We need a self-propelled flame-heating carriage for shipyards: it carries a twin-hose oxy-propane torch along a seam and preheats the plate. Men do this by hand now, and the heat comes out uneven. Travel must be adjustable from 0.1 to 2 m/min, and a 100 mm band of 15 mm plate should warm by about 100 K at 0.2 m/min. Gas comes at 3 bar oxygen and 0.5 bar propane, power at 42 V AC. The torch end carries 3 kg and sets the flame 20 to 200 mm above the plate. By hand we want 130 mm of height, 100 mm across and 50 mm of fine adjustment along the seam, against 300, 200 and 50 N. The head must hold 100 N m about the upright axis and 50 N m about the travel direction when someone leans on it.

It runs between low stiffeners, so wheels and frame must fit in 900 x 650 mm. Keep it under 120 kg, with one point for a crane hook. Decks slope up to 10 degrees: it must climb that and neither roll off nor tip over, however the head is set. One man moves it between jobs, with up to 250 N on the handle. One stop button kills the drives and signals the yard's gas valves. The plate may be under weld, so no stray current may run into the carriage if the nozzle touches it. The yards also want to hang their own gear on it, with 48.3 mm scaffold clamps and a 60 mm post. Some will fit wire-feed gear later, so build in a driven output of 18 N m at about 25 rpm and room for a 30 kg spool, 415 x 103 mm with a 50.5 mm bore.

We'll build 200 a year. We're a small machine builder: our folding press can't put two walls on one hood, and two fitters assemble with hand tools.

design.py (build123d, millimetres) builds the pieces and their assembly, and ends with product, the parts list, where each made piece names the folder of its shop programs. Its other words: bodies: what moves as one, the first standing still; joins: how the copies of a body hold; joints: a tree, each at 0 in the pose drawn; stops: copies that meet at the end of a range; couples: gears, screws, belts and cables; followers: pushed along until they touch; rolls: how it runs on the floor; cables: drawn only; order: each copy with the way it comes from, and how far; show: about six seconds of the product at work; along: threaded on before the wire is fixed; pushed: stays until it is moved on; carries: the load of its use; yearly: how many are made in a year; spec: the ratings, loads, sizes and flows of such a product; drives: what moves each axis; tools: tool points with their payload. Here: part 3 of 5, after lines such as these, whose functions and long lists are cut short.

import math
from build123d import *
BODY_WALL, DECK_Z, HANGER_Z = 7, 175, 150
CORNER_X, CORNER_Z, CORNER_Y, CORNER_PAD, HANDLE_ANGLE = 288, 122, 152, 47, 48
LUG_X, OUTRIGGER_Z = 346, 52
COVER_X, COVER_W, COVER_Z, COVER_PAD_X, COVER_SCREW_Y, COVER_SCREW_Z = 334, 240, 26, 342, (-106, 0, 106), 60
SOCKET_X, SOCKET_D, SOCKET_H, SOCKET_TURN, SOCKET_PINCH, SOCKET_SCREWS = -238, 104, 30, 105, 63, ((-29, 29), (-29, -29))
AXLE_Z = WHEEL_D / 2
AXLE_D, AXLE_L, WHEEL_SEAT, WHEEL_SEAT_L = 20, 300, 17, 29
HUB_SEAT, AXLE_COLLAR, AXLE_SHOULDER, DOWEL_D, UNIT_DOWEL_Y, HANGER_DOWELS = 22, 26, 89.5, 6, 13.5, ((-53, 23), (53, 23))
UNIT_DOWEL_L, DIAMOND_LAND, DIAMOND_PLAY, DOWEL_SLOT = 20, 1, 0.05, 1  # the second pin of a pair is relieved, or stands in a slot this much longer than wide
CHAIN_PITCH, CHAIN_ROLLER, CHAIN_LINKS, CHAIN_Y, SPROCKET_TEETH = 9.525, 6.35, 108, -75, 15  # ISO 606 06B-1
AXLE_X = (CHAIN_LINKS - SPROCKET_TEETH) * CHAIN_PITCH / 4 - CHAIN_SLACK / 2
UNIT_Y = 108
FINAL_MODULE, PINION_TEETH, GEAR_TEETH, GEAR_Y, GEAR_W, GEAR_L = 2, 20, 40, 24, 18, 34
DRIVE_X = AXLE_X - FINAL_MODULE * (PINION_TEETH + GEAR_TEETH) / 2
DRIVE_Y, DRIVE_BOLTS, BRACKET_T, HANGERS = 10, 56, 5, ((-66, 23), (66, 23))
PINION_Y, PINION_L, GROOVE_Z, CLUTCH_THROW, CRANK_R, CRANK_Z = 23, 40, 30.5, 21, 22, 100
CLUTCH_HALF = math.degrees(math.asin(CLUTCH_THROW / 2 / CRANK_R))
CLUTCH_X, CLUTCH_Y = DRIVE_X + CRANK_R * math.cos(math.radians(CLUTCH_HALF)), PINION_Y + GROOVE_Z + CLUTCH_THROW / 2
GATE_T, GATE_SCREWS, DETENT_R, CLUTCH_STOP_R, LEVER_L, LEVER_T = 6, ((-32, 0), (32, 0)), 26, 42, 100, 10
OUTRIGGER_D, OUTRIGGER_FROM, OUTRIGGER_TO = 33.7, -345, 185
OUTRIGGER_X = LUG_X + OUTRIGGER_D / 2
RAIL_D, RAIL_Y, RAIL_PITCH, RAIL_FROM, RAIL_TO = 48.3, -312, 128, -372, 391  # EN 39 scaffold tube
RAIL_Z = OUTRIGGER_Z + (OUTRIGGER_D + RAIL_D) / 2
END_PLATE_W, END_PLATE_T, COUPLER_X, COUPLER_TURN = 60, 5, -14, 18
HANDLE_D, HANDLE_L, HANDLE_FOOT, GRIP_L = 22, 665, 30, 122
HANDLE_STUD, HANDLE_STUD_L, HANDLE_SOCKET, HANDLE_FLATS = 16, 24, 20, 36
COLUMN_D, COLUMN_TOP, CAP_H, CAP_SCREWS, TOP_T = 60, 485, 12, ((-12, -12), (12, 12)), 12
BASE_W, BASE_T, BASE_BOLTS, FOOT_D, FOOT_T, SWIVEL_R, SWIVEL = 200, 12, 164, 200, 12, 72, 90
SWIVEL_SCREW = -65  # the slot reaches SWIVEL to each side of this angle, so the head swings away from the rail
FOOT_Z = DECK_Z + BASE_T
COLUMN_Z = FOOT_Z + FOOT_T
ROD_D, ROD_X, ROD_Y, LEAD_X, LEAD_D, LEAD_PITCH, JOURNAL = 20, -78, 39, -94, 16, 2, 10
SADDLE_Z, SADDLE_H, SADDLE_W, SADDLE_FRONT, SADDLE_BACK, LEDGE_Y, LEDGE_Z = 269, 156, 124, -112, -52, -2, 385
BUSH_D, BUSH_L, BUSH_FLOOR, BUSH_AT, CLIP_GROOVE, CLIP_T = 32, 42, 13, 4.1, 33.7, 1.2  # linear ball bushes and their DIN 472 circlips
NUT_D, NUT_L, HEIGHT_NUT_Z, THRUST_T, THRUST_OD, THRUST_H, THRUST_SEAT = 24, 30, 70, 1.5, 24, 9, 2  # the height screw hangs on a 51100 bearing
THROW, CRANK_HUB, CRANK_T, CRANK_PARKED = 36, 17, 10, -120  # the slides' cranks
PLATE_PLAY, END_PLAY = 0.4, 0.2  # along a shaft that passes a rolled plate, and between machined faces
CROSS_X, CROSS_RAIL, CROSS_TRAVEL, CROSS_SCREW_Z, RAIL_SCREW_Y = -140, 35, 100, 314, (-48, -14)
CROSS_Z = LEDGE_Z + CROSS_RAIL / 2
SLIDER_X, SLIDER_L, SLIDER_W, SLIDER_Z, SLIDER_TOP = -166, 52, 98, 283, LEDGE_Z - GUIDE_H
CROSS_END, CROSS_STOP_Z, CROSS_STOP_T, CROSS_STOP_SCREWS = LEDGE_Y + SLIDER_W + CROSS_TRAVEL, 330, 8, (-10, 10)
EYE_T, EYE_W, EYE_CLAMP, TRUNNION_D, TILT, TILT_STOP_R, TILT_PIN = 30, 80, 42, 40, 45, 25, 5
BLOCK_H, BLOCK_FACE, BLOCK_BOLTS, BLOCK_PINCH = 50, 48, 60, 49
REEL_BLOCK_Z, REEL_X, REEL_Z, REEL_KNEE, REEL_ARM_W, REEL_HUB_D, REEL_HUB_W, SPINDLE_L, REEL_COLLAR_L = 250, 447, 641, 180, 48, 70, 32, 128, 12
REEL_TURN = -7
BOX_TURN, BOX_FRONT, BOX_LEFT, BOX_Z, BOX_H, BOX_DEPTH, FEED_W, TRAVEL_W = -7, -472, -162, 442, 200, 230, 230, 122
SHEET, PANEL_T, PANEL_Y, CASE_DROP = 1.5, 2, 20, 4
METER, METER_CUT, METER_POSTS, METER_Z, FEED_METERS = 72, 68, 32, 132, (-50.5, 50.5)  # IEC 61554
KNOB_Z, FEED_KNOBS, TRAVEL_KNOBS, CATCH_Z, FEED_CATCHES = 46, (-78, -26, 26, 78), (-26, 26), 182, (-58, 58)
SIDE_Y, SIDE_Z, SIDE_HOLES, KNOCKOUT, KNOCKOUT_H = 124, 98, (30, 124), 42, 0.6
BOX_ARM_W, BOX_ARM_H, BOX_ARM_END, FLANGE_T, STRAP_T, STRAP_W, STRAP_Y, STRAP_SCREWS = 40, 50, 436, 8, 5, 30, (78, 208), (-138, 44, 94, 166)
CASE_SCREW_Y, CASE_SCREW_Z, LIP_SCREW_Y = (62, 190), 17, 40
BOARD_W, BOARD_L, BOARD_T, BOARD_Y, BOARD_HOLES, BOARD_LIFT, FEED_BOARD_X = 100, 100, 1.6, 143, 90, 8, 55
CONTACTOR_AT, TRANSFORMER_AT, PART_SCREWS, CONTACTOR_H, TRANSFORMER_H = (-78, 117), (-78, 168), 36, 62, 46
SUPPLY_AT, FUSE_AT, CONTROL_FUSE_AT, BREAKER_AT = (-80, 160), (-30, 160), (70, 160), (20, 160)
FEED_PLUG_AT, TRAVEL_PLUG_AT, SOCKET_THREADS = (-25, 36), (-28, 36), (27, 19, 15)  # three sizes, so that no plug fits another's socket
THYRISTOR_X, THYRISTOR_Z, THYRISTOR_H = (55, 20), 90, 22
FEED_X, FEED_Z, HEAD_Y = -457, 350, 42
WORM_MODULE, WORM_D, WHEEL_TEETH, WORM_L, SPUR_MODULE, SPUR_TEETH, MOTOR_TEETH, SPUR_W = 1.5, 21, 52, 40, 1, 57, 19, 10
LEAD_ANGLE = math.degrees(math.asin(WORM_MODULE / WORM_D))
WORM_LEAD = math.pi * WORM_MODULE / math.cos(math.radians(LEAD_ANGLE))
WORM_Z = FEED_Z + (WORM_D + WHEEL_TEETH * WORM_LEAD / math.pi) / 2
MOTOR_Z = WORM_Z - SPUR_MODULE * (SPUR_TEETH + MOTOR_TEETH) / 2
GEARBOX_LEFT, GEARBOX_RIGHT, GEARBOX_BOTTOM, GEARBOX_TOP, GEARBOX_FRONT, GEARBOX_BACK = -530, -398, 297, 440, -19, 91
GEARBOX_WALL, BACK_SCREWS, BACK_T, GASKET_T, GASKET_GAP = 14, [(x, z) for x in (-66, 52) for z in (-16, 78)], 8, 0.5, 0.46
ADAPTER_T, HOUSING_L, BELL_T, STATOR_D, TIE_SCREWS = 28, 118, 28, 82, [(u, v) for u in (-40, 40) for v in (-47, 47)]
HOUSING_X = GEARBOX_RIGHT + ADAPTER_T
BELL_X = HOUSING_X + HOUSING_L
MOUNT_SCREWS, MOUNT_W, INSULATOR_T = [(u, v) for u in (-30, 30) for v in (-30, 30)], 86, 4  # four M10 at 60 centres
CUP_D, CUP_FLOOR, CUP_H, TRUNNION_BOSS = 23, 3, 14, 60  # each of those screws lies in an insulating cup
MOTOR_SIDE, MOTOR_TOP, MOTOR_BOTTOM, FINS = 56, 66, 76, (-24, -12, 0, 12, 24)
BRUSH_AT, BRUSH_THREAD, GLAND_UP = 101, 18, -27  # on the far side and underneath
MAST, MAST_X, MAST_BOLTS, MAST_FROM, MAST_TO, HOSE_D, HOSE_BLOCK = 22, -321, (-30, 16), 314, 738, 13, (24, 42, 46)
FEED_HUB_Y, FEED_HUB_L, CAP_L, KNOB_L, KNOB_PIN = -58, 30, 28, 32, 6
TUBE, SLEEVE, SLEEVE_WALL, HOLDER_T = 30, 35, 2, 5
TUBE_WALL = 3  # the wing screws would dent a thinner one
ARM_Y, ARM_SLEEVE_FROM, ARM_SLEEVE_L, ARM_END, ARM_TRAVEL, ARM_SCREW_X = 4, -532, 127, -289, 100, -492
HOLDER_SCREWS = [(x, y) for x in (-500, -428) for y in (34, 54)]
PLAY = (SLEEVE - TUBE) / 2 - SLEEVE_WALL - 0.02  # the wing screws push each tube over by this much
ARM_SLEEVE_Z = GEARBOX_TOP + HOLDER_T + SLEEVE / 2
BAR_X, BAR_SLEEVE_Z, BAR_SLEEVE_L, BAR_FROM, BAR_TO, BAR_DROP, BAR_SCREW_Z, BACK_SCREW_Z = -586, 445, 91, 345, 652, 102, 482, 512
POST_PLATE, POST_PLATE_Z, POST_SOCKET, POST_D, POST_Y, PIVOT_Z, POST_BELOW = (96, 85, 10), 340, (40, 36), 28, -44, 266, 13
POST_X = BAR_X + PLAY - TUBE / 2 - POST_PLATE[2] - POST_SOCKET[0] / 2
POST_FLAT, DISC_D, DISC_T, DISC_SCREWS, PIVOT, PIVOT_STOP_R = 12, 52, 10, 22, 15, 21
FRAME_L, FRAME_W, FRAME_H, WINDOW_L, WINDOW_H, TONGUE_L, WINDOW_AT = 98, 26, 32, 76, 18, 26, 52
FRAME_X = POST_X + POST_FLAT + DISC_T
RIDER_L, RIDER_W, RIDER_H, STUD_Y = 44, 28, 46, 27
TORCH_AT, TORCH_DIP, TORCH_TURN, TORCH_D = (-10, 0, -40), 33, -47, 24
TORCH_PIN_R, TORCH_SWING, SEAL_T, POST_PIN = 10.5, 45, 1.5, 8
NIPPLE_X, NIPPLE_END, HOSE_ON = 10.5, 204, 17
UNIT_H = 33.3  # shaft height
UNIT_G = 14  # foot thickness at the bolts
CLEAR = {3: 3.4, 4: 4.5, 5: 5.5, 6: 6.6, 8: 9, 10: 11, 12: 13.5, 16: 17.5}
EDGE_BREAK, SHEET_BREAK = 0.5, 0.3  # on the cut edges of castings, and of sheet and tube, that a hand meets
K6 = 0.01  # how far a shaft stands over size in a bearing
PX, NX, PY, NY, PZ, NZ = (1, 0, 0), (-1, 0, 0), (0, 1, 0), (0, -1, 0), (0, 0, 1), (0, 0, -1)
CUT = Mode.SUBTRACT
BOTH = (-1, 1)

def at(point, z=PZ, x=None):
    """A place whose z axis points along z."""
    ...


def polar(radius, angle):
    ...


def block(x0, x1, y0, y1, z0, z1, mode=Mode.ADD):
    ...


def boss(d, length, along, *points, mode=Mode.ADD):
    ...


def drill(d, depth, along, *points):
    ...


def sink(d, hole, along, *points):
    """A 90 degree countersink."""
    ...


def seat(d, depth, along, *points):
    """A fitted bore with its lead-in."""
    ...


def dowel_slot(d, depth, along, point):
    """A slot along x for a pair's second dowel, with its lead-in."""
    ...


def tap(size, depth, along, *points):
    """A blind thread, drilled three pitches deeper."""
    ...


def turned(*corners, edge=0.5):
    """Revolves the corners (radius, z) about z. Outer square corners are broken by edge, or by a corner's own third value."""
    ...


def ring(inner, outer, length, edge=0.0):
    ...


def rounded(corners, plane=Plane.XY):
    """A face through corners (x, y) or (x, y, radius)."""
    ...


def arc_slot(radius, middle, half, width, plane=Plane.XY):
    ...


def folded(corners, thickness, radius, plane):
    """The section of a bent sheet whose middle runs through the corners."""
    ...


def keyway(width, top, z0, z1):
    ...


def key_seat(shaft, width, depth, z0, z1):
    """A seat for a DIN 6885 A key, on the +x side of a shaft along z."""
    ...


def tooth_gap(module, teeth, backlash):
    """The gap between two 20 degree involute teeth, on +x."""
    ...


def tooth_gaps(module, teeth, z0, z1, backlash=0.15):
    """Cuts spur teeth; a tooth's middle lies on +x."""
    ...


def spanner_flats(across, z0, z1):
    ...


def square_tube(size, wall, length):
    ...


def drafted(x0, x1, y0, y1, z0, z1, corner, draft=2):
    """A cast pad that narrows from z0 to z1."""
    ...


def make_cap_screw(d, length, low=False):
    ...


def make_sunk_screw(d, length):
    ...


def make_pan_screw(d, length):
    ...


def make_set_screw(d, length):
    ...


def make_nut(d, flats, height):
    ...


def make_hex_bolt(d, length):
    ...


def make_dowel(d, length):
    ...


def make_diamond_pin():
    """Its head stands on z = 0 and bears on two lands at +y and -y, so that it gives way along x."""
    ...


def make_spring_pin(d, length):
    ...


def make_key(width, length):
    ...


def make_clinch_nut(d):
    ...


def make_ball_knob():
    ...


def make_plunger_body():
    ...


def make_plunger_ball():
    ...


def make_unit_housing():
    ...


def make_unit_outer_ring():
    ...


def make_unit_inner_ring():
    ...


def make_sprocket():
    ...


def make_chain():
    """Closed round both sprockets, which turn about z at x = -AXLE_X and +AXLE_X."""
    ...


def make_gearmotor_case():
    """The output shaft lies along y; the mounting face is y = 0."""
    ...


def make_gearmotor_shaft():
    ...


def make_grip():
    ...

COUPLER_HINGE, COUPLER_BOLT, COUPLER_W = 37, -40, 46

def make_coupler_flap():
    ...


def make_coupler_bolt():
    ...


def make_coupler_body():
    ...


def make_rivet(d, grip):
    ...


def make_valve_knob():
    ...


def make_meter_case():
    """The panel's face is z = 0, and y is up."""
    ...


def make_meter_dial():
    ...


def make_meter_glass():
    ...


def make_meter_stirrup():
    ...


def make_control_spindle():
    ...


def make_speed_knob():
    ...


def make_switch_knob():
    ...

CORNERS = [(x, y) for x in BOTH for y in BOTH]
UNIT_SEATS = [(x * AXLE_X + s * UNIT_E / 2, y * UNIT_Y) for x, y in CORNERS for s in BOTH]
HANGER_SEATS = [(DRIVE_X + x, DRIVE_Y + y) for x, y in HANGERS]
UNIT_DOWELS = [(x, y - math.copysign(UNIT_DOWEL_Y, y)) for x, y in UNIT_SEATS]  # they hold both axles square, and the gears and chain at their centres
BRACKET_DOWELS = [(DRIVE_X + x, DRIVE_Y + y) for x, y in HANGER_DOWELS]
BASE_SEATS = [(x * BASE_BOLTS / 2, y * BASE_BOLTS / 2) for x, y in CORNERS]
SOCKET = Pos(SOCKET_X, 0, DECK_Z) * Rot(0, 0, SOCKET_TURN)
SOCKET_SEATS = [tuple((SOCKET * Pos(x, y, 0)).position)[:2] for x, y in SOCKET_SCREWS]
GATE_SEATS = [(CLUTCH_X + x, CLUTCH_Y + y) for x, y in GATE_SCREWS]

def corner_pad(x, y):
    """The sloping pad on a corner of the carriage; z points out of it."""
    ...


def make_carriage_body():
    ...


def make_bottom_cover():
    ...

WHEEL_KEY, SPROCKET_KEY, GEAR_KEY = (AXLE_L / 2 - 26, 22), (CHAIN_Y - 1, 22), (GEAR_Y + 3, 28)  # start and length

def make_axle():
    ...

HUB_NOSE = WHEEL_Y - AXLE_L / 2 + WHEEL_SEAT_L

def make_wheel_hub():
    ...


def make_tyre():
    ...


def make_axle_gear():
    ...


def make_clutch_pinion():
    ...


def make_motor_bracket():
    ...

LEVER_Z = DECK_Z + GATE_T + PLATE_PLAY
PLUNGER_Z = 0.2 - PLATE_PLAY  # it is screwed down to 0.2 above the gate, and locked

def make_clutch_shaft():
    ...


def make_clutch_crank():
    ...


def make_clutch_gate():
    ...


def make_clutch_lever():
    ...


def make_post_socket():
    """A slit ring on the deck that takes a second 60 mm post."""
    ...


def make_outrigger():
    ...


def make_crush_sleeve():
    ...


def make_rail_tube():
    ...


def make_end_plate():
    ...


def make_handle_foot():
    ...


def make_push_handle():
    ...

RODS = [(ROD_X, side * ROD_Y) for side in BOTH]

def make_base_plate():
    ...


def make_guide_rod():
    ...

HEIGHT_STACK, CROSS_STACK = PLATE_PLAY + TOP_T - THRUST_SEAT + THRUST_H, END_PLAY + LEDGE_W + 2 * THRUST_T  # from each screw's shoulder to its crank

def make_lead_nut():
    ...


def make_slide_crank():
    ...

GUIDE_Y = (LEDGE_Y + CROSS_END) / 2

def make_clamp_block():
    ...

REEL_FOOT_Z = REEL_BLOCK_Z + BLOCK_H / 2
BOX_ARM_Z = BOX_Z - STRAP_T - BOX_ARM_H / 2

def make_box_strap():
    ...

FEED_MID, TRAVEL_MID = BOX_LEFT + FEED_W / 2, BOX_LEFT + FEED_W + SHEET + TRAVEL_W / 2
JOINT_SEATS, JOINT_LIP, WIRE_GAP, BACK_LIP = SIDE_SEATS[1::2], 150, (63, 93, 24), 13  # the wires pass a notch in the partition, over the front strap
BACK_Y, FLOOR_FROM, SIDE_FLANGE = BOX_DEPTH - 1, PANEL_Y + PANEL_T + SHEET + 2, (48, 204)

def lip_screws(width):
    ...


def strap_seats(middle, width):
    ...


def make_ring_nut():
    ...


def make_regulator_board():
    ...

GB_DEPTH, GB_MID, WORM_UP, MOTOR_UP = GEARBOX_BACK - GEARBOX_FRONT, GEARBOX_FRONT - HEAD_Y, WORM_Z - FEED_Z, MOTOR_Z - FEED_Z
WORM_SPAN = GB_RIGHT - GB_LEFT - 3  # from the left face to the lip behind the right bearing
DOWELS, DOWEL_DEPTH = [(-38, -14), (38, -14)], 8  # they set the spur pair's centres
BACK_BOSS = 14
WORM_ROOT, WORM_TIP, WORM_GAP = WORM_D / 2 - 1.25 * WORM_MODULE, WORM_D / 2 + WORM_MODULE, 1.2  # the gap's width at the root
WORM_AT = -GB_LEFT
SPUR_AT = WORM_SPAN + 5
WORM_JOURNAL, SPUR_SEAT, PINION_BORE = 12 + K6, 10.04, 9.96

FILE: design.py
def worm_blank(spare=0.0):
    """spare: what is left on the journals for grinding."""
    z0, z1, r, seat_r = WORM_AT - WORM_L / 2, WORM_AT + WORM_L / 2, WORM_JOURNAL / 2 + spare, SPUR_SEAT / 2 + spare
    with BuildPart() as blank:
        turned((0, 0), (r, 0), (r, 8), (8, 8), (8, z0 - 2.5), (WORM_TIP, z0 + 1.5), (WORM_TIP, z1 - 1.5), (8, z1 + 2.5), (8, WORM_SPAN - 8), (r, WORM_SPAN - 8), (r, SPUR_AT),
               (seat_r, SPUR_AT), (seat_r, SPUR_AT + SPUR_W), (0, SPUR_AT + SPUR_W))
    return blank.part


def make_worm():
    """z = 0 is the left end of the gearbox; the thread's gap faces +x at the wheel."""
    flare = (WORM_TIP + 0.3 - WORM_ROOT) * math.tan(math.radians(20))
    with BuildPart() as worm:
        add(worm_blank())
        gap = Face(Wire.make_polygon([(WORM_ROOT, 0, -WORM_GAP / 2), (WORM_TIP + 0.3, 0, -WORM_GAP / 2 - flare), (WORM_TIP + 0.3, 0, WORM_GAP / 2 + flare), (WORM_ROOT, 0, WORM_GAP / 2)]))
        turn = Solid.sweep(gap, Edge.make_helix(WORM_LEAD, WORM_LEAD, WORM_D / 2), is_frenet=True)
        for k in range(-5, 5):
            add(Pos(0, 0, WORM_AT + k * WORM_LEAD) * turn, mode=CUT)
        key_seat(10, 3, 1.8, SPUR_AT + 1, SPUR_AT + 9)
    return worm.part


WHEEL_HUB, WHEEL_FACE = 32, 14


def make_worm_wheel():
    """A throated wheel, hobbed to suit the worm: rim and teeth wrap round it, so that they touch along a line."""
    module, a, b = WORM_LEAD / math.pi, WHEEL_FACE / 2, WHEEL_HUB / 2
    pitch_r, hob_r = WHEEL_TEETH * module / 2, WORM_D / 2 + 1
    hob = Axis((pitch_r + hob_r, 0, 0), PY)
    gap = Solid.revolve(tooth_gap(module, WHEEL_TEETH, 0.15).rotate(hob, -50), 100, hob).rotate(Axis.X, -LEAD_ANGLE)
    with BuildPart() as wheel:
        turned((10, -b), (18, -b), (18, -a), (pitch_r + 1.5 * module, -a, 0), (pitch_r + 1.5 * module, a, 0), (18, a), (18, b), (10, b))
        Torus(pitch_r + WORM_D / 2, WORM_D / 2 - module, mode=CUT)
        with PolarLocations(0, WHEEL_TEETH, 180 / WHEEL_TEETH):
            add(gap, mode=CUT)
        keyway(6, 12.8, -b, b)
    return wheel.part

def make_spur_wheel():
    with BuildPart() as gear:
        add(ring(10, SPUR_MODULE * (SPUR_TEETH + 2), SPUR_W, 0.4))
        tooth_gaps(SPUR_MODULE, SPUR_TEETH, 0, SPUR_W, backlash=0.08)
        keyway(3, 6.4, 0, SPUR_W)
    return gear.part


def make_motor_pinion():
    with BuildPart() as gear:
        add(ring(PINION_BORE, SPUR_MODULE * (MOTOR_TEETH + 2), SPUR_W + 2, 0.4))
        tooth_gaps(SPUR_MODULE, MOTOR_TEETH, 0, SPUR_W + 2, backlash=0.08)
    return gear.part


# Along the feed shaft, from the gearbox's front face
BACK_AT = -GB_DEPTH - GASKET_GAP
FRONT_BEARING, BACK_BEARING = -2, BACK_AT + BACK_BOSS - 12
HUB_AT, CAP_STUD = GEARBOX_FRONT - FEED_HUB_Y, 16
HUB_KEY, WHEEL_KEY_AT = (HUB_AT + 3, 23), (GB_MID - 14, 28)


def make_feed_shaft():
    shoulder, end, r = GB_MID + WHEEL_HUB / 2, HUB_AT + FEED_HUB_L - 1, (20 + K6) / 2
    with BuildPart() as shaft:
        turned((0, BACK_BEARING), (r, BACK_BEARING), (r, shoulder), (13, shoulder), (13, FRONT_BEARING), (r, FRONT_BEARING), (r, HUB_AT), (8.99, HUB_AT), (8.99, end),
               (4.7, end), (4.7, end + 3.5), (6, end + 3.5, 0), (6, end + CAP_STUD, 1.3), (0, end + CAP_STUD))
        key_seat(20, 6, 3.5, WHEEL_KEY_AT[0], sum(WHEEL_KEY_AT))
        key_seat(18, 6, 3.5, HUB_KEY[0], sum(HUB_KEY))
    return shaft.part


def make_wheel_spacer():
    return ring(20.2, 26, GB_MID - WHEEL_HUB / 2 - BACK_BEARING - 12, 0.3)


def make_feed_hub():
    """A plain hub: with the cap it covers the unused feed shaft's key and thread, and its flange shields the lip seal from scale and the flame's heat."""
    with BuildPart() as hub:
        turned((9, 0), (30, 0), (30, 9), (24.5, 13), (24.5, FEED_HUB_L), (9, FEED_HUB_L))
        keyway(6, 11.8, 0, FEED_HUB_L)
    return hub.part


def make_feed_cap():
    with BuildPart() as cap:
        turned((0, 0), (19, 0), (19, 8), (26, 16), (26, CAP_L, 1), (0, CAP_L))
        tap(12, CAP_STUD + 2, PZ, (0, 0, 0))
        with PolarLocations(41, 7):
            Cylinder(18.5, 2 * CAP_L + 2, mode=CUT)
    return cap.part


# The motor's pieces lie about its axis, which is z and points aft; x is the product's y, and y is up.
ADAPTER_STEP = 11


def make_gear_adapter():
    up = WORM_Z - MOTOR_Z
    with BuildPart() as adapter:
        for side, bottom, length in ((66, -62, ADAPTER_T - ADAPTER_STEP), (62, -60, ADAPTER_T)):
            half = [(side, bottom, 15), (side, 50, 12), (46, 58, 8.5), (46, 76, 6)]
            extrude(rounded(half + [(-x, y, r) for x, y, r in half[::-1]]), length)
        boss(STATOR_D - 0.04, 3, PZ, (0, 0, ADAPTER_T))
        with BuildSketch():
            with Locations((0, up)):
                Circle(32.5)
            Circle(15)
        extrude(amount=15, mode=CUT)
        drill(22, ADAPTER_T, PZ, (0, 0, 0))
        seat(28, 8, NZ, (0, 0, ADAPTER_T + 3))
        drill(CLEAR[6], ADAPTER_T, PZ, *[(u, v, 0) for u, v in TIE_SCREWS])
        seat(5, DOWEL_DEPTH, PZ, (*DOWELS[0], 0))
        dowel_slot(5, DOWEL_DEPTH, PZ, (*DOWELS[1], 0))
    return adapter.part


def motor_section():
    """The housing's whole outline, from the bottom up the right side, over the fins and down the left."""
    s = MOTOR_SIDE
    half = [(30, -56), (36, -MOTOR_BOTTOM), (s - 3, -MOTOR_BOTTOM), (s - 3, -60), (s - 7, -58), (s - 7, -54), (s, -52), (s, 28), (s - 6, 32), (s - 6, 50), (s - 17, MOTOR_TOP - 5)]
    fins = [(x + u, MOTOR_TOP - v) for x in FINS[::-1] for u, v in ((3.5, 5), (2, 0), (-2, 0), (-3.5, 5))]
    return half + fins + [(-x, y) for x, y in half[::-1]]


STATOR_AT = 17
BRUSH_SIDES = ((1, 0), (0, -1))  # four poles: the two brushes stand at right angles


def make_motor_housing():
    with BuildPart() as housing:
        extrude(rounded(motor_section()), HOUSING_L, dir=PZ)
        seat(STATOR_D, HOUSING_L, PZ, (0, 0, 0))
        drill(CLEAR[6], HOUSING_L, PZ, *[(u, v, 0) for u, v in TIE_SCREWS])
        drill(10, 36, PX, *[(-MOTOR_SIDE, v, MAST_X - HOUSING_X) for v in MAST_BOLTS])
        drill(16, 38, NX, (MOTOR_SIDE, GLAND_UP, BRUSH_AT))
        for x, y in BRUSH_SIDES:
            drill(BRUSH_THREAD, 20, (-x, -y, 0), (x * MOTOR_SIDE, y * MOTOR_SIDE, BRUSH_AT))
        drill(3, 4, PX, (-MOTOR_SIDE, -12, 72))
        drill(6, 18, PY, (0, -56, STATOR_AT + 30))  # a set screw holds the stator when the housing is hot
    return housing.part


def make_end_bell():
    with BuildPart() as bell:
        extrude(rounded([(-MOTOR_SIDE - 2, -62, 12), (MOTOR_SIDE + 2, -62, 12), (MOTOR_SIDE + 2, 46, 8), (42, MOTOR_TOP, 5), (-42, MOTOR_TOP, 5), (-MOTOR_SIDE - 2, 46, 8)]), BELL_T)
        boss(STATOR_D - 0.04, 3, NZ, (0, 0, 0))
        drill(6.5, BELL_T, PZ, *[(x + 6, MOTOR_TOP - 1, 0) for x in FINS + (-36,)])
        seat(28, 8.3, PZ, (0, 0, -3))
        drill(22, 10, PZ, (0, 0, -3))
        drill(CLEAR[6], BELL_T, PZ, *[(u, v, 0) for u, v in TIE_SCREWS])
        drill(11, 7, NZ, *[(u, v, BELL_T) for u, v in TIE_SCREWS])
        tap(10, 21, NZ, *[(u, v, BELL_T) for u, v in MOUNT_SCREWS])
    return bell.part


def make_insulating_plate():
    with BuildPart() as plate:
        add(drafted(-MOUNT_W / 2 - 3, MOUNT_W / 2 + 3, -MOUNT_W / 2 - 3, MOUNT_W / 2 + 3, 0, INSULATOR_T, 14, 0))
        drill(14, INSULATOR_T, PZ, *[(u, v, 0) for u, v in MOUNT_SCREWS])
    return plate.part


def make_insulating_bush():
    """A cup: its rim stands 3 above the screw's head, so that no stray current from the work reaches the slides."""
    with BuildPart() as bush:
        turned((5.15, -11), (6.9, -11), (6.9, 0), (CUP_D / 2, 0), (CUP_D / 2, CUP_H), (9.25, CUP_H), (9.25, CUP_FLOOR), (5.15, CUP_FLOOR, 0), edge=0.3)
    return bush.part


MOUNT_X = BELL_X + BELL_T + INSULATOR_T
MOUNT_T = 8
SHOULDER = SLIDER_X - EYE_T - MOUNT_X


def make_trunnion():
    r, groove = TRUNNION_D / 2 - 0.02, SHOULDER + EYE_T / 2
    with BuildPart() as trunnion:
        turned((12, 0), (57, 0), (57, MOUNT_T), (TRUNNION_BOSS / 2, MOUNT_T), (TRUNNION_BOSS / 2, SHOULDER), (r, SHOULDER), (r, groove - 4.15), (17, groove - 4.15), (17, groove + 4.15), (r, groove + 4.15),
               (r, SHOULDER + EYE_T - 1, 1), (12, SHOULDER + EYE_T - 1))
        add(drafted(-MOUNT_W / 2, MOUNT_W / 2, -MOUNT_W / 2, MOUNT_W / 2, -1, 70, 12, 0), mode=Mode.INTERSECT)
        drill(14, MOUNT_T, PZ, *[(u, v, 0) for u, v in MOUNT_SCREWS])
        drill(TILT_PIN, 20, NZ, (-TILT_STOP_R, 0, SHOULDER))
    return trunnion.part


MAST_Y = HEAD_Y - MOTOR_SIDE - MAST / 2
BLOCK_Z = MAST_TO - HOSE_BLOCK[2] / 2
BLOCK_SCREWS = (-18, 18)


def make_mast():
    with BuildPart() as mast:
        add(drafted(-MAST / 2, MAST / 2, -MAST / 2, MAST / 2, 0, MAST_TO - MAST_FROM, 2, 0))
        drill(CLEAR[10], MAST, PY, *[(0, -MAST / 2, MOTOR_Z + v - MAST_FROM) for v in MAST_BOLTS])
        drill(CLEAR[4], MAST, PY, *[(0, -MAST / 2, BLOCK_Z + v - MAST_FROM) for v in BLOCK_SCREWS])
    return mast.part


def make_hose_block():
    """The hoses pass along z; y = 0 lies on the mast."""
    width, depth, height = HOSE_BLOCK
    with BuildPart() as holder:
        extrude(rounded([(-height / 2, 0), (height / 2, 0), (height / 2, depth, 3), (-height / 2, depth, 3)]), width)
        with BuildSketch():
            with Locations((0, depth - 16)):
                SlotCenterToCenter(HOSE_D + 1, HOSE_D + 6)
        extrude(amount=width, mode=CUT)
        tap(4, 11, PY, *[(v, 0, width / 2) for v in BLOCK_SCREWS])
    return holder.part


# ---------------------------------------------------------------- torch holder
ARM_FROM = BAR_X + SLEEVE / 2
ARM_Z = ARM_SLEEVE_Z - PLAY
BAR_AT = (BAR_X + PLAY, ARM_Y - PLAY)
BAR_RISE = BAR_SLEEVE_Z - POST_PLATE_Z - POST_PLATE[1]
ARM_PINS = (ARM_SLEEVE_FROM - 2.5, ARM_SLEEVE_FROM + ARM_SLEEVE_L + ARM_TRAVEL + 2.5)
BAR_PIN = BAR_SLEEVE_Z + BAR_SLEEVE_L + BAR_DROP + 2.5


def make_holder_base():
    """z = 0 lies on the gearbox; a lug stands up at the back."""
    t = HOLDER_T / 2
    with BuildPart() as base:
        extrude(rounded([(GEARBOX_LEFT, -16, 4), (-405, -16, 4), (-405, 28, 6), (-342, 28, 4), (-342, 64), (GEARBOX_LEFT, 64, 6)]), HOLDER_T)
        extrude(folded([(60, t), (74, t), (74, 30)], HOLDER_T, 6, Plane.YZ.offset(-370)), 28, dir=PX)
        drill(CLEAR[6], HOLDER_T, PZ, *[(x, y, 0) for x, y in HOLDER_SCREWS])
    return base.part


def make_arm_sleeve():
    with BuildPart() as sleeve:
        add(square_tube(SLEEVE, SLEEVE_WALL, ARM_SLEEVE_L))
        drill(CLEAR[8], 4, NY, (0, SLEEVE / 2, ARM_SCREW_X - ARM_SLEEVE_FROM))
        drill(5, 4, PX, (-SLEEVE / 2, 9.5, 11))
    return sleeve.part


def make_holder_arm():
    with BuildPart() as arm:
        add(square_tube(TUBE, TUBE_WALL, ARM_END - ARM_FROM))
        drill(5, TUBE, NX, *[(TUBE / 2, 0, x - ARM_FROM) for x in ARM_PINS])
    return arm.part


def make_bar_sleeve():
    with BuildPart() as sleeve:
        add(square_tube(SLEEVE, SLEEVE_WALL, BAR_SLEEVE_L))
        drill(CLEAR[10], 4, PX, (-SLEEVE / 2, 0, BAR_SCREW_Z - BAR_SLEEVE_Z))
        drill(CLEAR[8], 4, NY, (0, SLEEVE / 2, BACK_SCREW_Z - BAR_SLEEVE_Z))
    return sleeve.part


def make_holder_bar():
    with BuildPart() as bar:
        add(square_tube(TUBE, TUBE_WALL, BAR_TO - BAR_FROM))
        chamfer(bar.faces().filter_by(Axis.Z).edges(), SHEET_BREAK)
        drill(5, TUBE, NY, (0, TUBE / 2, BAR_PIN - BAR_FROM))
    return bar.part


def make_tube_cap():
    return drafted(1 - TUBE / 2, TUBE / 2 - 1, 1 - TUBE / 2, TUBE / 2 - 1, 0, 3, 3, 0)


RING_WIRE, RING_R, RING_STEM, RING_BEND, RING_RUN, RING_TURN = 3, 16, 56, 6, 24, 315


def make_hose_ring():
    with BuildPart() as wire:
        with BuildLine():
            stem = Line((0, 0, 0), (0, 0, RING_STEM))
            knee = TangentArc(stem @ 1, (0, -RING_BEND, RING_STEM + RING_BEND), tangent=PZ)
            run = Line(knee @ 1, knee @ 1 + Vector(0, -RING_RUN, 0))
            ThreePointArc(run @ 1, run @ 1 + Vector(2 * RING_R, 0, 0), run @ 1 + Vector(RING_R, 0, 0) + Vector(polar(RING_R, RING_TURN - 180)))
        with BuildSketch():
            Circle(RING_WIRE / 2)
        sweep()
    return wire.part


def make_post_plate():
    return drafted(0, POST_PLATE[0], 0, POST_PLATE[1], 0, POST_PLATE[2], 3, 0)


POST_TOP = POST_PLATE_Z + 4 + POST_SOCKET[1]


def make_post_collar():
    bore, r, height = POST_D / 2 + 0.1, POST_SOCKET[0] / 2, POST_SOCKET[1]
    with BuildPart() as collar:
        turned((bore, 0), (r, 0), (r, 8, 0), (r - 0.6, 8), (r - 0.6, 9.5), (r, 9.5, 0), (r, height), (bore, height))
        drill(6, 9, NY, (0, r + 2, height / 2))
        drill(5, 2 * r + 2, NY, (0, r + 1, height - POST_PIN))
    return collar.part


def make_post():
    """z = 0 is the pivot's axis."""
    with BuildPart() as post:
        turned((0, -POST_BELOW), (POST_D / 2, -POST_BELOW, 1), (POST_D / 2, POST_TOP - PIVOT_Z, 1), (0, POST_TOP - PIVOT_Z))
        block(POST_FLAT, POST_D, -POST_D, POST_D, -POST_BELOW, DISC_D / 2 + 3, CUT)
        drill(8.2, POST_D, NX, (POST_FLAT, 0, 0))
        drill(14, 10, PX, (-POST_D / 2, 0, 0))
        drill(4, 10, NX, (POST_FLAT, 0, PIVOT_STOP_R))
        drill(5, POST_D + 2, NY, (0, POST_D / 2 + 1, POST_TOP - POST_PIN - PIVOT_Z))
    return post.part


def make_pivot_disc():
    """z = 0 lies on the post; y is up."""
    with BuildPart() as disc:
        add(ring(8, DISC_D, DISC_T, 0.5))
        extrude(arc_slot(PIVOT_STOP_R, 90, PIVOT - math.degrees(0.25 / PIVOT_STOP_R), 4.5), 4, mode=CUT)
        screws = [(0, side * DISC_SCREWS / 2, 0) for side in BOTH]
        drill(CLEAR[5], DISC_T, PZ, *screws)
        sink(11.4, CLEAR[5], PZ, *screws)
    return disc.part


SCREW_HEAD, FINE_JOURNAL = 8, 8


def make_fine_knob():
    with BuildPart() as knob:
        turned((FINE_JOURNAL / 2, 0), (12, 0), (12, 11), (26, 17), (26, KNOB_L, 2), (0, KNOB_L), (0, 20), (FINE_JOURNAL / 2, 20))
        with PolarLocations(61.5, 5):
            Cylinder(40, 2 * KNOB_L + 2, mode=CUT)
        drill(3, 26, PX, (-13, 0, KNOB_PIN))
    return knob.part


def make_slide_frame():
    with BuildPart() as frame:
        block(0, FRAME_L, -FRAME_W / 2, FRAME_W / 2, -FRAME_H / 2, FRAME_H / 2)
        with BuildSketch(Plane.XZ):
            with Locations((WINDOW_AT, 0)):
                RectangleRounded(WINDOW_L, WINDOW_H, 4.5)
        extrude(amount=FRAME_W, both=True, mode=CUT)
        drill(FINE_JOURNAL, FRAME_L, PX, (0, 0, 0))
        drill(10.2, WINDOW_AT, PX, (0, 0, 0))
        drill(13.5, SCREW_HEAD, PX, (0, 0, 0))
        tap(5, 9.5, PX, *[(0, 0, side * DISC_SCREWS / 2) for side in BOTH])
    return frame.part


FINE_THREAD = (WINDOW_AT - WINDOW_L / 2, WINDOW_AT + WINDOW_L / 2)


def make_fine_screw():
    r, end = FINE_JOURNAL / 2 - 0.02, FRAME_L + 0.1 + 16
    with BuildPart() as screw:
        turned((0, 2), (6.5, 2), (6.5, SCREW_HEAD), (5, SCREW_HEAD), (5, FINE_THREAD[0], 0), (3.9, FINE_THREAD[0]), (3.9, FINE_THREAD[0] + 3), (5, FINE_THREAD[0] + 3, 0),
               (5, FINE_THREAD[1] - 1.5), (r, FINE_THREAD[1] - 0.5), (r, end), (0, end))
        drill(3, 12, PX, (-6, 0, FRAME_L + 0.1 + KNOB_PIN))
    return screw.part


def make_slide_rider():
    """The fine screw's axis is x; the rider sits on the back of the frame."""
    face = FRAME_W / 2 + 0.1
    with BuildPart() as rider:
        block(-RIDER_L / 2, RIDER_L / 2, face - 10, face + RIDER_W, -RIDER_H / 2, RIDER_H / 2)
        block(-RIDER_L, RIDER_L, 0, face, -FRAME_H / 2 - 0.2, FRAME_H / 2 + 0.2, CUT)
        block(-RIDER_L / 2, RIDER_L / 2, -11, face, -RIDER_H / 2, -FRAME_H / 2 - 0.2)
        with BuildSketch(Plane.XZ.offset(-face)):
            RectangleRounded(TONGUE_L, WINDOW_H - 0.12, 5)
        extrude(amount=face + 11)
        drill(10, TONGUE_L, PX, (-TONGUE_L / 2, 0, 0))
        drill(10.5, RIDER_H, PZ, (0, STUD_Y, -RIDER_H / 2))
        extrude(arc_slot(TORCH_PIN_R, 0, TORCH_SWING - math.degrees(0.25 / TORCH_PIN_R), 4.5, Plane((0, STUD_Y, -RIDER_H / 2))), 5, mode=CUT)
    return rider.part


TORCH_CLAMP_W = 32
TORCH_AXIS = Plane(TORCH_AT, x_dir=PY, z_dir=(polar(1, -TORCH_DIP)[0], 0, polar(1, -TORCH_DIP)[1]))


def make_torch_clamp():
    """The top face is z = 0, round the stud; the torch points along +x and dips."""
    axis = TORCH_AXIS
    side = lambda s, u: tuple(axis.origin + axis.z_dir * s + axis.y_dir * u)[::2]
    with BuildPart() as clamp:
        extrude(rounded([(-14, 0), (14, 0), side(12, 17), (*side(12, -18), 3), (*side(-20, -18), 3), (*side(-20, 17), 8)], Plane.XZ), TORCH_CLAMP_W / 2, both=True)
        drill(TORCH_D, 34, axis.z_dir, axis.origin - axis.z_dir * 21)
        tap(10, 17, NZ, (0, 0, 0))
        drill(4, 9, NZ, (*polar(TORCH_PIN_R, -TORCH_TURN), 0))  # its pin runs in the rider's slot
        drill(6, 8, axis.y_dir, axis.origin - axis.y_dir * 18 - axis.z_dir * 4)
    return clamp.part


# The torch's pieces lie along z, which points to the flame; z = 0 lies 12 behind the front face of its clamp.
HEAD_FROM, HEAD_TO, NOZZLE_L, NECK_D, UNION_AT, UNION_L = -32, 13, 41, 12, -147, 44
MIXER_D, THROAT_D, ORIFICE_D, RING_SEAT, HEAD_FLATS, TORCH_FLATS = 6, 2, 2, 1, 19, 24
NOZZLE_AT = HEAD_TO - RING_SEAT + SEAL_T


def make_torch_head():
    with BuildPart() as head:
        turned((NECK_D / 2 + 0.05, HEAD_FROM), (TORCH_D / 2 - 0.03, HEAD_FROM), (TORCH_D / 2 - 0.03, HEAD_TO), (8.1, HEAD_TO, 0), (8.1, HEAD_TO - RING_SEAT),
               (MIXER_D / 2, HEAD_TO - RING_SEAT, 0), (MIXER_D / 2, HEAD_FROM + 12, 0), (NECK_D / 2 + 0.05, HEAD_FROM + 12))
        tap(12, 17, NZ, (0, 0, HEAD_TO - RING_SEAT))
        spanner_flats(HEAD_FLATS, HEAD_FROM, HEAD_FROM + 10)
    return head.part


def make_nozzle():
    """It seals on a copper ring; with the nozzle off, the torch draws out of its clamp. The recess in its tip holds the propane flame."""
    with BuildPart() as nozzle:
        turned((2.5, -16), (6, -16, 1.3), (6, -3.5, 0), (4.7, -3.5), (4.7, 0), (21, 0), (21, 6), (18.5, 6), (18.5, 13), (16, 13), (16, 18), (12, NOZZLE_L - 1), (11, NOZZLE_L),
               (3, NOZZLE_L, 0), (3, NOZZLE_L - 3), (ORIFICE_D / 2, NOZZLE_L - 3, 0), (ORIFICE_D / 2, NOZZLE_L - 11), (2.5, NOZZLE_L - 11.55), edge=0.3)
        spanner_flats(TORCH_FLATS, 18, NOZZLE_L)
    return nozzle.part


def make_torch_neck():
    return ring(MIXER_D, NECK_D, HEAD_FROM + 12 - (UNION_AT + UNION_L - 12))


def make_torch_union():
    """The injector: the oxygen jet blows into its throat and draws the fuel gas in, so that oxygen can't press back up the fuel hose."""
    with BuildPart() as union:
        turned((8, 0), (13.5, 0, 1.5), (13.5, UNION_L, 1.5), (NECK_D / 2 + 0.05, UNION_L), (NECK_D / 2 + 0.05, UNION_L - 12), (THROAT_D / 2, UNION_L - 12, 0),
               (THROAT_D / 2, 28.2), (7, 26), (7, 20, 0), (8, 20))
        spanner_flats(TORCH_FLATS, 0, 12)
    return union.part


# ---------------------------------------------------------------- places
AXLES = [at((-AXLE_X, 0, AXLE_Z), PY) * Rot(0, 0, 90), at((AXLE_X, 0, AXLE_Z), PY) * Rot(0, 0, 54)]  # turned so that chain and gears mesh
WHEELS = [axle * Rot(flip, 0, 0) * Pos(0, 0, AXLE_L / 2 - WHEEL_SEAT_L) for axle in AXLES for flip in (180, 0)]
UNITS = [at((x * AXLE_X, y * UNIT_Y, AXLE_Z + UNIT_H), NZ, (-y, 0, 0)) for x, y in CORNERS]
DRIVE = Pos(DRIVE_X, DRIVE_Y, AXLE_Z)
DRIVE_SHAFT = DRIVE * at((0, 0, 0), PY) * Rot(0, 0, 180 / PINION_TEETH)
DRIVE_END = PINION_Y - DRIVE_Y + PINION_L + CLUTCH_THROW
CRANK = Location((CLUTCH_X, CLUTCH_Y, CRANK_Z), 180 + CLUTCH_HALF)
LEVER = Location((CLUTCH_X, CLUTCH_Y, LEVER_Z), 90 + CLUTCH_HALF)
COUPLER = Pos(COUPLER_X, RAIL_Y, RAIL_Z) * Rot(COUPLER_TURN, 0, 0)
HANDLE = corner_pad(1, -1)
REEL = Rot(0, 0, REEL_TURN) * at((0, 0, REEL_FOOT_Z), NY)
SPINDLE = REEL * Pos(REEL_X, REEL_Z - REEL_FOOT_Z, REEL_HUB_W / 2)
BOX = Rot(0, 0, BOX_TURN)
BLOCKS = [Location((0, 0, REEL_BLOCK_Z), REEL_TURN), BOX * Location((0, 0, BOX_ARM_Z - BLOCK_H / 2), -90)]
FEED_UNIT, TRAVEL_UNIT = BOX * Pos(FEED_MID, BOX_FRONT, BOX_Z), BOX * Pos(TRAVEL_MID, BOX_FRONT, BOX_Z)
MODULES = [(FEED_UNIT, FEED_W, -1, FEED_MID), (TRAVEL_UNIT, TRAVEL_W, 1, TRAVEL_MID)]
METERS = [FEED_UNIT * at((x, PANEL_Y, METER_Z), NY) for x in FEED_METERS] + [TRAVEL_UNIT * at((0, PANEL_Y, METER_Z), NY)]
POTS = [FEED_UNIT * at((FEED_KNOBS[0], PANEL_Y, KNOB_Z), NY), TRAVEL_UNIT * at((TRAVEL_KNOBS[0], PANEL_Y, KNOB_Z), NY)]
SWITCHES = [FEED_UNIT * at((x, PANEL_Y, KNOB_Z), NY) for x in FEED_KNOBS[1:]] + [TRAVEL_UNIT * at((TRAVEL_KNOBS[1], PANEL_Y, KNOB_Z), NY, PZ)]
CATCHES = [FEED_UNIT * at((x, PANEL_Y, CATCH_Z), NY) for x in FEED_CATCHES] + [TRAVEL_UNIT * at((0, PANEL_Y, CATCH_Z), NY)]
LIP_SCREWS = [unit * at((x, LIP_SCREW_Y, -PANEL_T), NZ) for unit, width, _, _ in MODULES for x in lip_screws(width)]
CASE_SCREWS = [unit * at((outer * width / 2, y, CASE_SCREW_Z), (outer, 0, 0)) for unit, width, outer, _ in MODULES for y in CASE_SCREW_Y]
JOINT_SCREWS = [FEED_UNIT * at((FEED_W / 2 - SHEET, y, z), NX) for y, z in JOINT_SEATS]
TRAY_SCREWS = [unit * at((x, y, -STRAP_T), NZ) for unit, width, _, middle in MODULES for x, y in strap_seats(middle, width)]
BOARDS = [FEED_UNIT * Pos(FEED_BOARD_X, BOARD_Y, BOARD_LIFT), TRAVEL_UNIT * Pos(0, BOARD_Y, BOARD_LIFT)]
BOARD_SCREWS = [board * Pos(x * BOARD_HOLES / 2, y * BOARD_HOLES / 2, BOARD_T) for board in BOARDS for x, y in CORNERS]
SOCKETS = [unit * at((x, BACK_Y, z), PY) for unit, (x, z) in ((FEED_UNIT, SUPPLY_AT), (FEED_UNIT, FEED_PLUG_AT), (TRAVEL_UNIT, TRAVEL_PLUG_AT))]
FUSES = [unit * at((x, BACK_Y, z), PY) for unit, (x, z) in ((FEED_UNIT, FUSE_AT), (TRAVEL_UNIT, FUSE_AT), (FEED_UNIT, CONTROL_FUSE_AT))]
BREAKERS = [unit * at((BREAKER_AT[0], BACK_Y, BREAKER_AT[1]), PY) for unit in (FEED_UNIT, TRAVEL_UNIT)]
STOP = TRAVEL_UNIT * at((TRAVEL_W / 2, SIDE_Y, SIDE_Z), PX)
CONTACTOR, TRANSFORMER = [FEED_UNIT * Pos(x, y, SHEET) for x, y in (CONTACTOR_AT, TRANSFORMER_AT)]
THYRISTORS = [unit * at((x, BACK_Y - SHEET, THYRISTOR_Z), NY) for unit, x in zip((FEED_UNIT, TRAVEL_UNIT), THYRISTOR_X)]
SWIVEL_CLAMP = Pos(*polar(SWIVEL_R, SWIVEL_SCREW), COLUMN_Z)
HEIGHT_SCREW = Location((LEAD_X, 0, COLUMN_TOP - PLATE_PLAY), CRANK_PARKED)
CROSS_SCREW = at((CROSS_X, LEDGE_Y + THRUST_T + END_PLAY, CROSS_SCREW_Z), NY)
SLIDE_CRANKS = [HEIGHT_SCREW * Pos(0, 0, HEIGHT_STACK), CROSS_SCREW * Pos(0, 0, CROSS_STACK)]
THRUST_BEARING, THRUST_WASHERS = SLIDE_CRANKS[0] * Pos(0, 0, -THRUST_H), [SLIDE_CRANKS[1] * Pos(0, 0, -THRUST_T), CROSS_SCREW * Pos(0, 0, END_PLAY)]
BUSH_SEATS = [at((x, y, SADDLE_Z + z), inward) for x, y in RODS for z, inward in ((BUSH_FLOOR, PZ), (SADDLE_H - BUSH_AT, NZ))]
GUIDE, CROSS_STOP = at((CROSS_X, GUIDE_Y, LEDGE_Z), NZ, PY), at((CROSS_X, CROSS_END, CROSS_Z), PY)
SLIDER, EYE = Pos(SLIDER_X, HEAD_Y, CROSS_SCREW_Z), at((SLIDER_X, HEAD_Y, MOTOR_Z), NX, NY)
GEARBOX = at((FEED_X, GEARBOX_FRONT, FEED_Z), NY)
FEED_SHAFT = GEARBOX * Rot(0, 0, 90)
BACK_SEATS = [GEARBOX * at((x, y, BACK_AT - BACK_T), NZ, PY) for x, y in BACK_SCREWS]
WORM = at((GEARBOX_LEFT, HEAD_Y, WORM_Z), PX, NZ)
WORM_COVER = at((GEARBOX_LEFT, HEAD_Y, WORM_Z), NX, NY)
ADAPTER, HOUSING, BELL, MOUNT = [at((x, HEAD_Y, MOTOR_Z), PX) for x in (GEARBOX_RIGHT, HOUSING_X, BELL_X, MOUNT_X)]
BRUSHES = [HOUSING * at((x * MOTOR_SIDE, y * MOTOR_SIDE, BRUSH_AT), (x, y, 0)) for x, y in BRUSH_SIDES]
GLAND = HOUSING * at((MOTOR_SIDE, GLAND_UP, BRUSH_AT), PX, PZ)
FEED_BEARINGS = [FEED_SHAFT * Pos(0, 0, z) for z in (FRONT_BEARING, BACK_BEARING)]
SMALL_BEARINGS = [WORM, WORM * Pos(0, 0, WORM_SPAN - 8), HOUSING * Pos(0, 0, -5), BELL * Pos(0, 0, -3)]
ARM_NUT = Pos(ARM_SCREW_X, ARM_Y, ARM_SLEEVE_Z + SLEEVE / 2)
BAR_NUT, BACK_NUT = at((BAR_X - SLEEVE / 2, ARM_Y, BAR_SCREW_Z), NX, PZ), at((BAR_X, ARM_Y + SLEEVE / 2, BACK_SCREW_Z), PY, PZ)
TO_TUBE = (SLEEVE - TUBE) / 2 + PLAY
POST = Pos(POST_X, POST_Y, PIVOT_Z)
DISC = POST * at((POST_FLAT, 0, 0), PX)

FINE_SCREW = at((FRAME_X, POST_Y, PIVOT_Z), PX)
RIDER = Pos(FRAME_X + WINDOW_AT, POST_Y, PIVOT_Z)
CLAMP = RIDER * Location((0, STUD_Y, -RIDER_H / 2), TORCH_TURN)
TORCH = CLAMP * Location(TORCH_AXIS)
SHANK = TORCH * Pos(0, 0, UNION_AT - SEAL_T) * Rot(180, 0, 0)
NIPPLES = [SHANK * Rot(0, 0, turn) * Pos(NIPPLE_X, 0, NIPPLE_END - HOSE_ON) for turn in (180, 0)]
BEHIND = Rot(180, 0, 0)  # turns a nut to the far side of a sheet

# The twin hose hangs in a leaning coil behind the control box. Each turn, from the front one to the back: left, right, bottom, top.
COIL = [(-228, 205, 243, 545), (-246, 235, 220, 570), (-276, 262, 192, 596), (-196, 160, 248, 530), (-236, 205, 215, 548), (-264, 245, 188, 552), (-290, 240, 104, 545), (-311, 255, 80, 560)]
COIL_FOOT, COIL_PITCH, COIL_LEAN, COIL_SAG = (-299, 180), 15.2, 0.34, 0.17
COIL_BANDS = [(7, 170), (2, 185), (0, 205), (6, 185), (3, 225), (0, 240), (0, 300)]  # turn, angle


def coil_point(turn, angle):
    blend = (1 - math.cos(math.radians(2 * max(angle - 360, 0)))) / 2  # over its last quarter a turn becomes the next
    left, right, bottom, top = [a + (b - a) * blend for a, b in zip(COIL[turn], COIL[min(turn + 1, len(COIL) - 1)])]
    cos, sin = polar(1, angle)
    x, z = (left + right) / 2 + (right - left) / 2 * cos * (1 - COIL_SAG * sin), (bottom + top) / 2 + (top - bottom) / 2 * sin
    return Vector(x, COIL_FOOT[0] + COIL_PITCH * (turn + blend) + COIL_LEAN * (z - COIL_FOOT[1]), z)


def coil_place(turn, angle):
    """A place on the twin hose: z runs along it, and the two hoses lie side by side on x."""
    along = coil_point(turn, angle + 1) - coil_point(turn, angle - 1)
    return at(coil_point(turn, angle), along, along.cross(Vector(0, -1, COIL_LEAN)))


def hose_place(point, along, side):
    along = Vector(along).normalized()
    return at(point, along, Vector(side) - along * along.dot(Vector(side)))


HOSE_Y = MAST_Y - MAST / 2 - HOSE_BLOCK[1] + 16
HOSE_RISE = [hose_place(*row) for row in (((150, -66, 465), (-2, 0.5, 1.2), PZ), ((0, -56, 512), (-1, 0, 0.12), PZ), ((-107, -56, 536), (-1, -0.05, 0.65), PZ))]
HOSE_MAST = [hose_place(*row) for row in (((-262, HOSE_Y, 690), (-1, 0, 0.85), PZ), ((MAST_X, HOSE_Y, BLOCK_Z), NX, PZ), ((-376, -66, 692), (-1, -0.15, -1), PZ),
                                          ((-425, -80, 622), (-0.55, -0.2, -1), (-1, 0.5, 0)), ((-521, -108, 478), (-0.75, -0.1, -1), (-1, 0.5, 1)))]
HOSE_SAG = [hose_place(*row) for row in (((-600, -108, 410), (-1, 0.1, -0.45), PZ), ((-700, -62, 386), (-1, 0.75, 0), PZ), ((-786, 36, 408), (-0.72, 1, 0.42), (-0.3, -0.5, 1)))]
HOSE_BEND = 52
HOSE_TURN = [SHANK * Rot(0, 0, 30) * Pos(-HOSE_BEND, 0, NIPPLE_END - 3) * Rot(0, -angle, 0) * Pos(HOSE_BEND, 0, 0) * Rot(0, 180, 0) * Rot(0, 0, 180) for angle in (165, 128, 90)]
HOSE_BANDS = [coil_place(*band) for band in COIL_BANDS] + [HOSE_MAST[3], HOSE_SAG[2]]

if __name__ == "__main__":
    axle, wheel_hub, tyre, sprocket = make_axle(), make_wheel_hub(), make_tyre(), make_sprocket()
    unit_housing, unit_outer_ring, unit_inner_ring = make_unit_housing(), make_unit_outer_ring(), make_unit_inner_ring()
    outrigger, rail_tube, end_plate, guide_rod, lead_nut = make_outrigger(), make_rail_tube(), make_end_plate(), make_guide_rod(), make_lead_nut()
    slide_crank, clamp_block, box_strap, ring_nut, board, tube_cap = make_slide_crank(), make_clamp_block(), make_box_strap(), make_ring_nut(), make_regulator_board(), make_tube_cap()
    meter_case, meter_dial, meter_glass, meter_stirrup = make_meter_case(), make_meter_dial(), make_meter_glass(), make_meter_stirrup()
    spindle, switch_knob, speed_knob, insulating_bush = make_control_spindle(), make_switch_knob(), make_speed_knob(), make_insulating_bush()
    clinch_4, clinch_5, washer_10, valve_knob = make_clinch_nut(4), make_clinch_nut(5), ring(10.5, 20, 2), make_valve_knob()
    assembly = Compound(children=[
        Pos() * make_carriage_body(),  # Carriage body-1
        Pos() * make_bottom_cover(),  # Bottom cover-1
        *[at((x * (COVER_X - SHEET), y, COVER_SCREW_Z), (-x, 0, 0)) * clinch_5 for x in BOTH for y in COVER_SCREW_Y],  # Cover nut
        *[at((x * COVER_PAD_X, y, COVER_SCREW_Z), (x, 0, 0)) * make_pan_screw(5, 12) for x in BOTH for y in COVER_SCREW_Y],  # Cover screw
        *[place * axle for place in AXLES],  # Axle
        *[place * unit_housing for place in UNITS],  # Bearing unit housing
        *[place * unit_outer_ring for place in UNITS],  # Bearing unit outer ring
        *[place * unit_inner_ring for place in UNITS],  # Bearing unit inner ring
        *[at((x, y, AXLE_Z + UNIT_H - UNIT_G), NZ) * washer_10 for x, y in UNIT_SEATS],  # Bearing unit washer
        *[at((x, y, AXLE_Z + UNIT_H - UNIT_G - 2), NZ) * make_cap_screw(10, 35) for x, y in UNIT_SEATS],  # Bearing unit screw
        *[Pos(x, y, AXLE_Z + UNIT_H - UNIT_G) * make_dowel(DOWEL_D, UNIT_DOWEL_L) for x, y in UNIT_DOWELS[::2]],  # Bearing unit dowel
        *[Pos(x, y, AXLE_Z + UNIT_H - UNIT_G) * make_diamond_pin() for x, y in UNIT_DOWELS[1::2]],  # Bearing unit diamond pin
        *[place * wheel_hub for place in WHEELS],  # Wheel hub
        *[place * Pos(0, 0, HUB_NOSE + 1) * tyre for place in WHEELS],  # Tyre
        *[place * Pos(WHEEL_SEAT / 2 - 3, 0, WHEEL_KEY[0] - AXLE_L / 2 + WHEEL_SEAT_L) * make_key(5, WHEEL_KEY[1]) for place in WHEELS],  # Wheel key
        *[place * Pos(0, 0, WHEEL_SEAT_L) * ring(8.4, 23, 4) for place in WHEELS],  # Wheel washer
        *[place * Pos(0, 0, WHEEL_SEAT_L + 4) * make_cap_screw(8, 16) for place in WHEELS],  # Wheel screw
        *[place * Pos(0, 0, CHAIN_Y) * sprocket for place in AXLES],  # Sprocket
        *[place * Pos(HUB_SEAT / 2 - 3.5, 0, SPROCKET_KEY[0]) * make_key(6, SPROCKET_KEY[1]) for place in AXLES],  # Sprocket key
        *[place * at((0, HUB_SEAT / 2 + 6, z), PY) * make_set_screw(6, 6) for place, z in ((AXLES[0], CHAIN_Y + 12.5), (AXLES[1], CHAIN_Y + 12.5), (AXLES[1], GEAR_Y + GEAR_L - 8))],  # Hub set screw
        at((0, CHAIN_Y, AXLE_Z), PY) * make_chain(),  # Chain-1
        AXLES[1] * Pos(0, 0, GEAR_Y) * make_axle_gear(),  # Axle gear-1
        AXLES[1] * Pos(HUB_SEAT / 2 - 3.5, 0, GEAR_KEY[0]) * make_key(6, GEAR_KEY[1]),  # Gear key-1
        DRIVE * make_gearmotor_case(),  # Travel gearmotor case-1
        DRIVE_SHAFT * make_gearmotor_shaft(),  # Travel gearmotor shaft-1
        DRIVE * make_motor_bracket(),  # Motor bracket-1
        *[DRIVE * at((x * DRIVE_BOLTS / 2, BRACKET_T, z * DRIVE_BOLTS / 2), PY) * make_cap_screw(8, 16) for x, z in CORNERS],  # Gearmotor screw
        *[at((x, y, HANGER_Z - BRACKET_T), NZ) * make_cap_screw(8, 16) for x, y in HANGER_SEATS],  # Bracket screw
        *[Pos(x, y, HANGER_Z - 7) * make_dowel(DOWEL_D, 14) for x, y in BRACKET_DOWELS],  # Bracket dowel
        DRIVE_SHAFT * Pos(0, 0, PINION_Y - DRIVE_Y) * make_clutch_pinion(),  # Clutch pinion-1
        DRIVE_SHAFT * Pos(4.5, 0, PINION_Y - DRIVE_Y + 2) * make_key(5, PINION_L + CLUTCH_THROW - 5),  # Feather key-1
        DRIVE_SHAFT * Pos(0, 0, DRIVE_END) * ring(5.3, 20, 1.5),  # Pinion washer-1
        DRIVE_SHAFT * Pos(0, 0, DRIVE_END + 1.5) * make_cap_screw(5, 10),  # Pinion screw-1
        LEVER * Pos(0, 0, CRANK_Z - LEVER_Z) * make_clutch_shaft(),  # Clutch shaft-1
        CRANK * make_clutch_crank(),  # Clutch crank-1
        CRANK * Pos(CRANK_R, 0, -11.6) * make_dowel(8, 20),  # Crank pin-1
        Pos(CLUTCH_X, CLUTCH_Y, DECK_Z) * make_clutch_gate(),  # Clutch gate-1
        *[Pos(x, y, DECK_Z + GATE_T) * make_sunk_screw(5, 16) for x, y in GATE_SEATS],  # Gate screw
        LEVER * make_clutch_lever(),  # Clutch lever-1
        LEVER * at((0, -15, LEVER_T / 2), PY) * make_spring_pin(4, 30),  # Lever pin-1
        LEVER * Pos(CLUTCH_STOP_R, 0, -4) * make_dowel(6, 14),  # Lever stop pin-1
        LEVER * at((DETENT_R, 0, PLUNGER_Z), NZ) * make_plunger_body(),  # Ball plunger body-1
        LEVER * at((DETENT_R, 0, PLUNGER_Z), NZ) * make_plunger_ball(),  # Ball plunger ball-1
        LEVER * Pos(DETENT_R, 0, LEVER_T) * make_nut(8, 13, 4),  # Plunger nut-1
        LEVER * Pos(LEVER_L, 0, LEVER_T) * make_ball_knob(),  # Ball knob-1
        SOCKET * make_post_socket(),  # Post socket-1
        *[Pos(x, y, DECK_Z + SOCKET_H - 9) * make_cap_screw(8, 35) for x, y in SOCKET_SEATS],  # Socket screw
        SOCKET * at((SOCKET_PINCH, -19, SOCKET_H / 2), NY) * make_hex_bolt(10, 35),  # Socket bolt-1
        *[at((x * OUTRIGGER_X, OUTRIGGER_FROM, OUTRIGGER_Z), PY) * outrigger for x in BOTH],  # Outrigger
        *[at((x * LUG_X, y * CORNER_Y, OUTRIGGER_Z), (x, 0, 0)) * make_crush_sleeve() for x, y in CORNERS],  # Crush sleeve
        *[at((x * (LUG_X + OUTRIGGER_D), y * CORNER_Y, OUTRIGGER_Z), (x, 0, 0)) * make_hex_bolt(12, 55) for x, y in CORNERS],  # Outrigger bolt
        *[at((RAIL_FROM, RAIL_Y, RAIL_Z + z), PX, PZ) * rail_tube for z in (0, RAIL_PITCH)],  # Rail tube
        *[at((x, RAIL_Y, RAIL_Z), PX) * end_plate for x in (RAIL_FROM - END_PLATE_T, RAIL_TO)],  # End plate
        COUPLER * make_coupler_body(),  # Coupler body-1
        COUPLER * make_coupler_flap(),  # Coupler flap-1
        COUPLER * at((COUPLER_W / 2, COUPLER_HINGE, 0), PX) * make_rivet(8, COUPLER_W),  # Coupler rivet-1
        COUPLER * Pos(0, COUPLER_BOLT, 15) * make_coupler_bolt(),  # Coupler bolt-1
        COUPLER * at((0, COUPLER_BOLT, -17), NZ) * make_nut(12, 21, 14),  # Coupler nut-1
        HANDLE * make_handle_foot(),  # Handle foot-1
        HANDLE * Pos(0, 0, HANDLE_FOOT - HANDLE_SOCKET) * make_push_handle(),  # Push handle-1
        HANDLE * Pos(0, 0, HANDLE_FOOT + HANDLE_L + 5 - GRIP_L) * make_grip(),  # Grip-1

        Pos(0, 0, DECK_Z) * make_base_plate(),  # Base plate-1
        *[Pos(x, y, FOOT_Z) * make_cap_screw(10, 30) for x, y in BASE_SEATS],  # Base screw
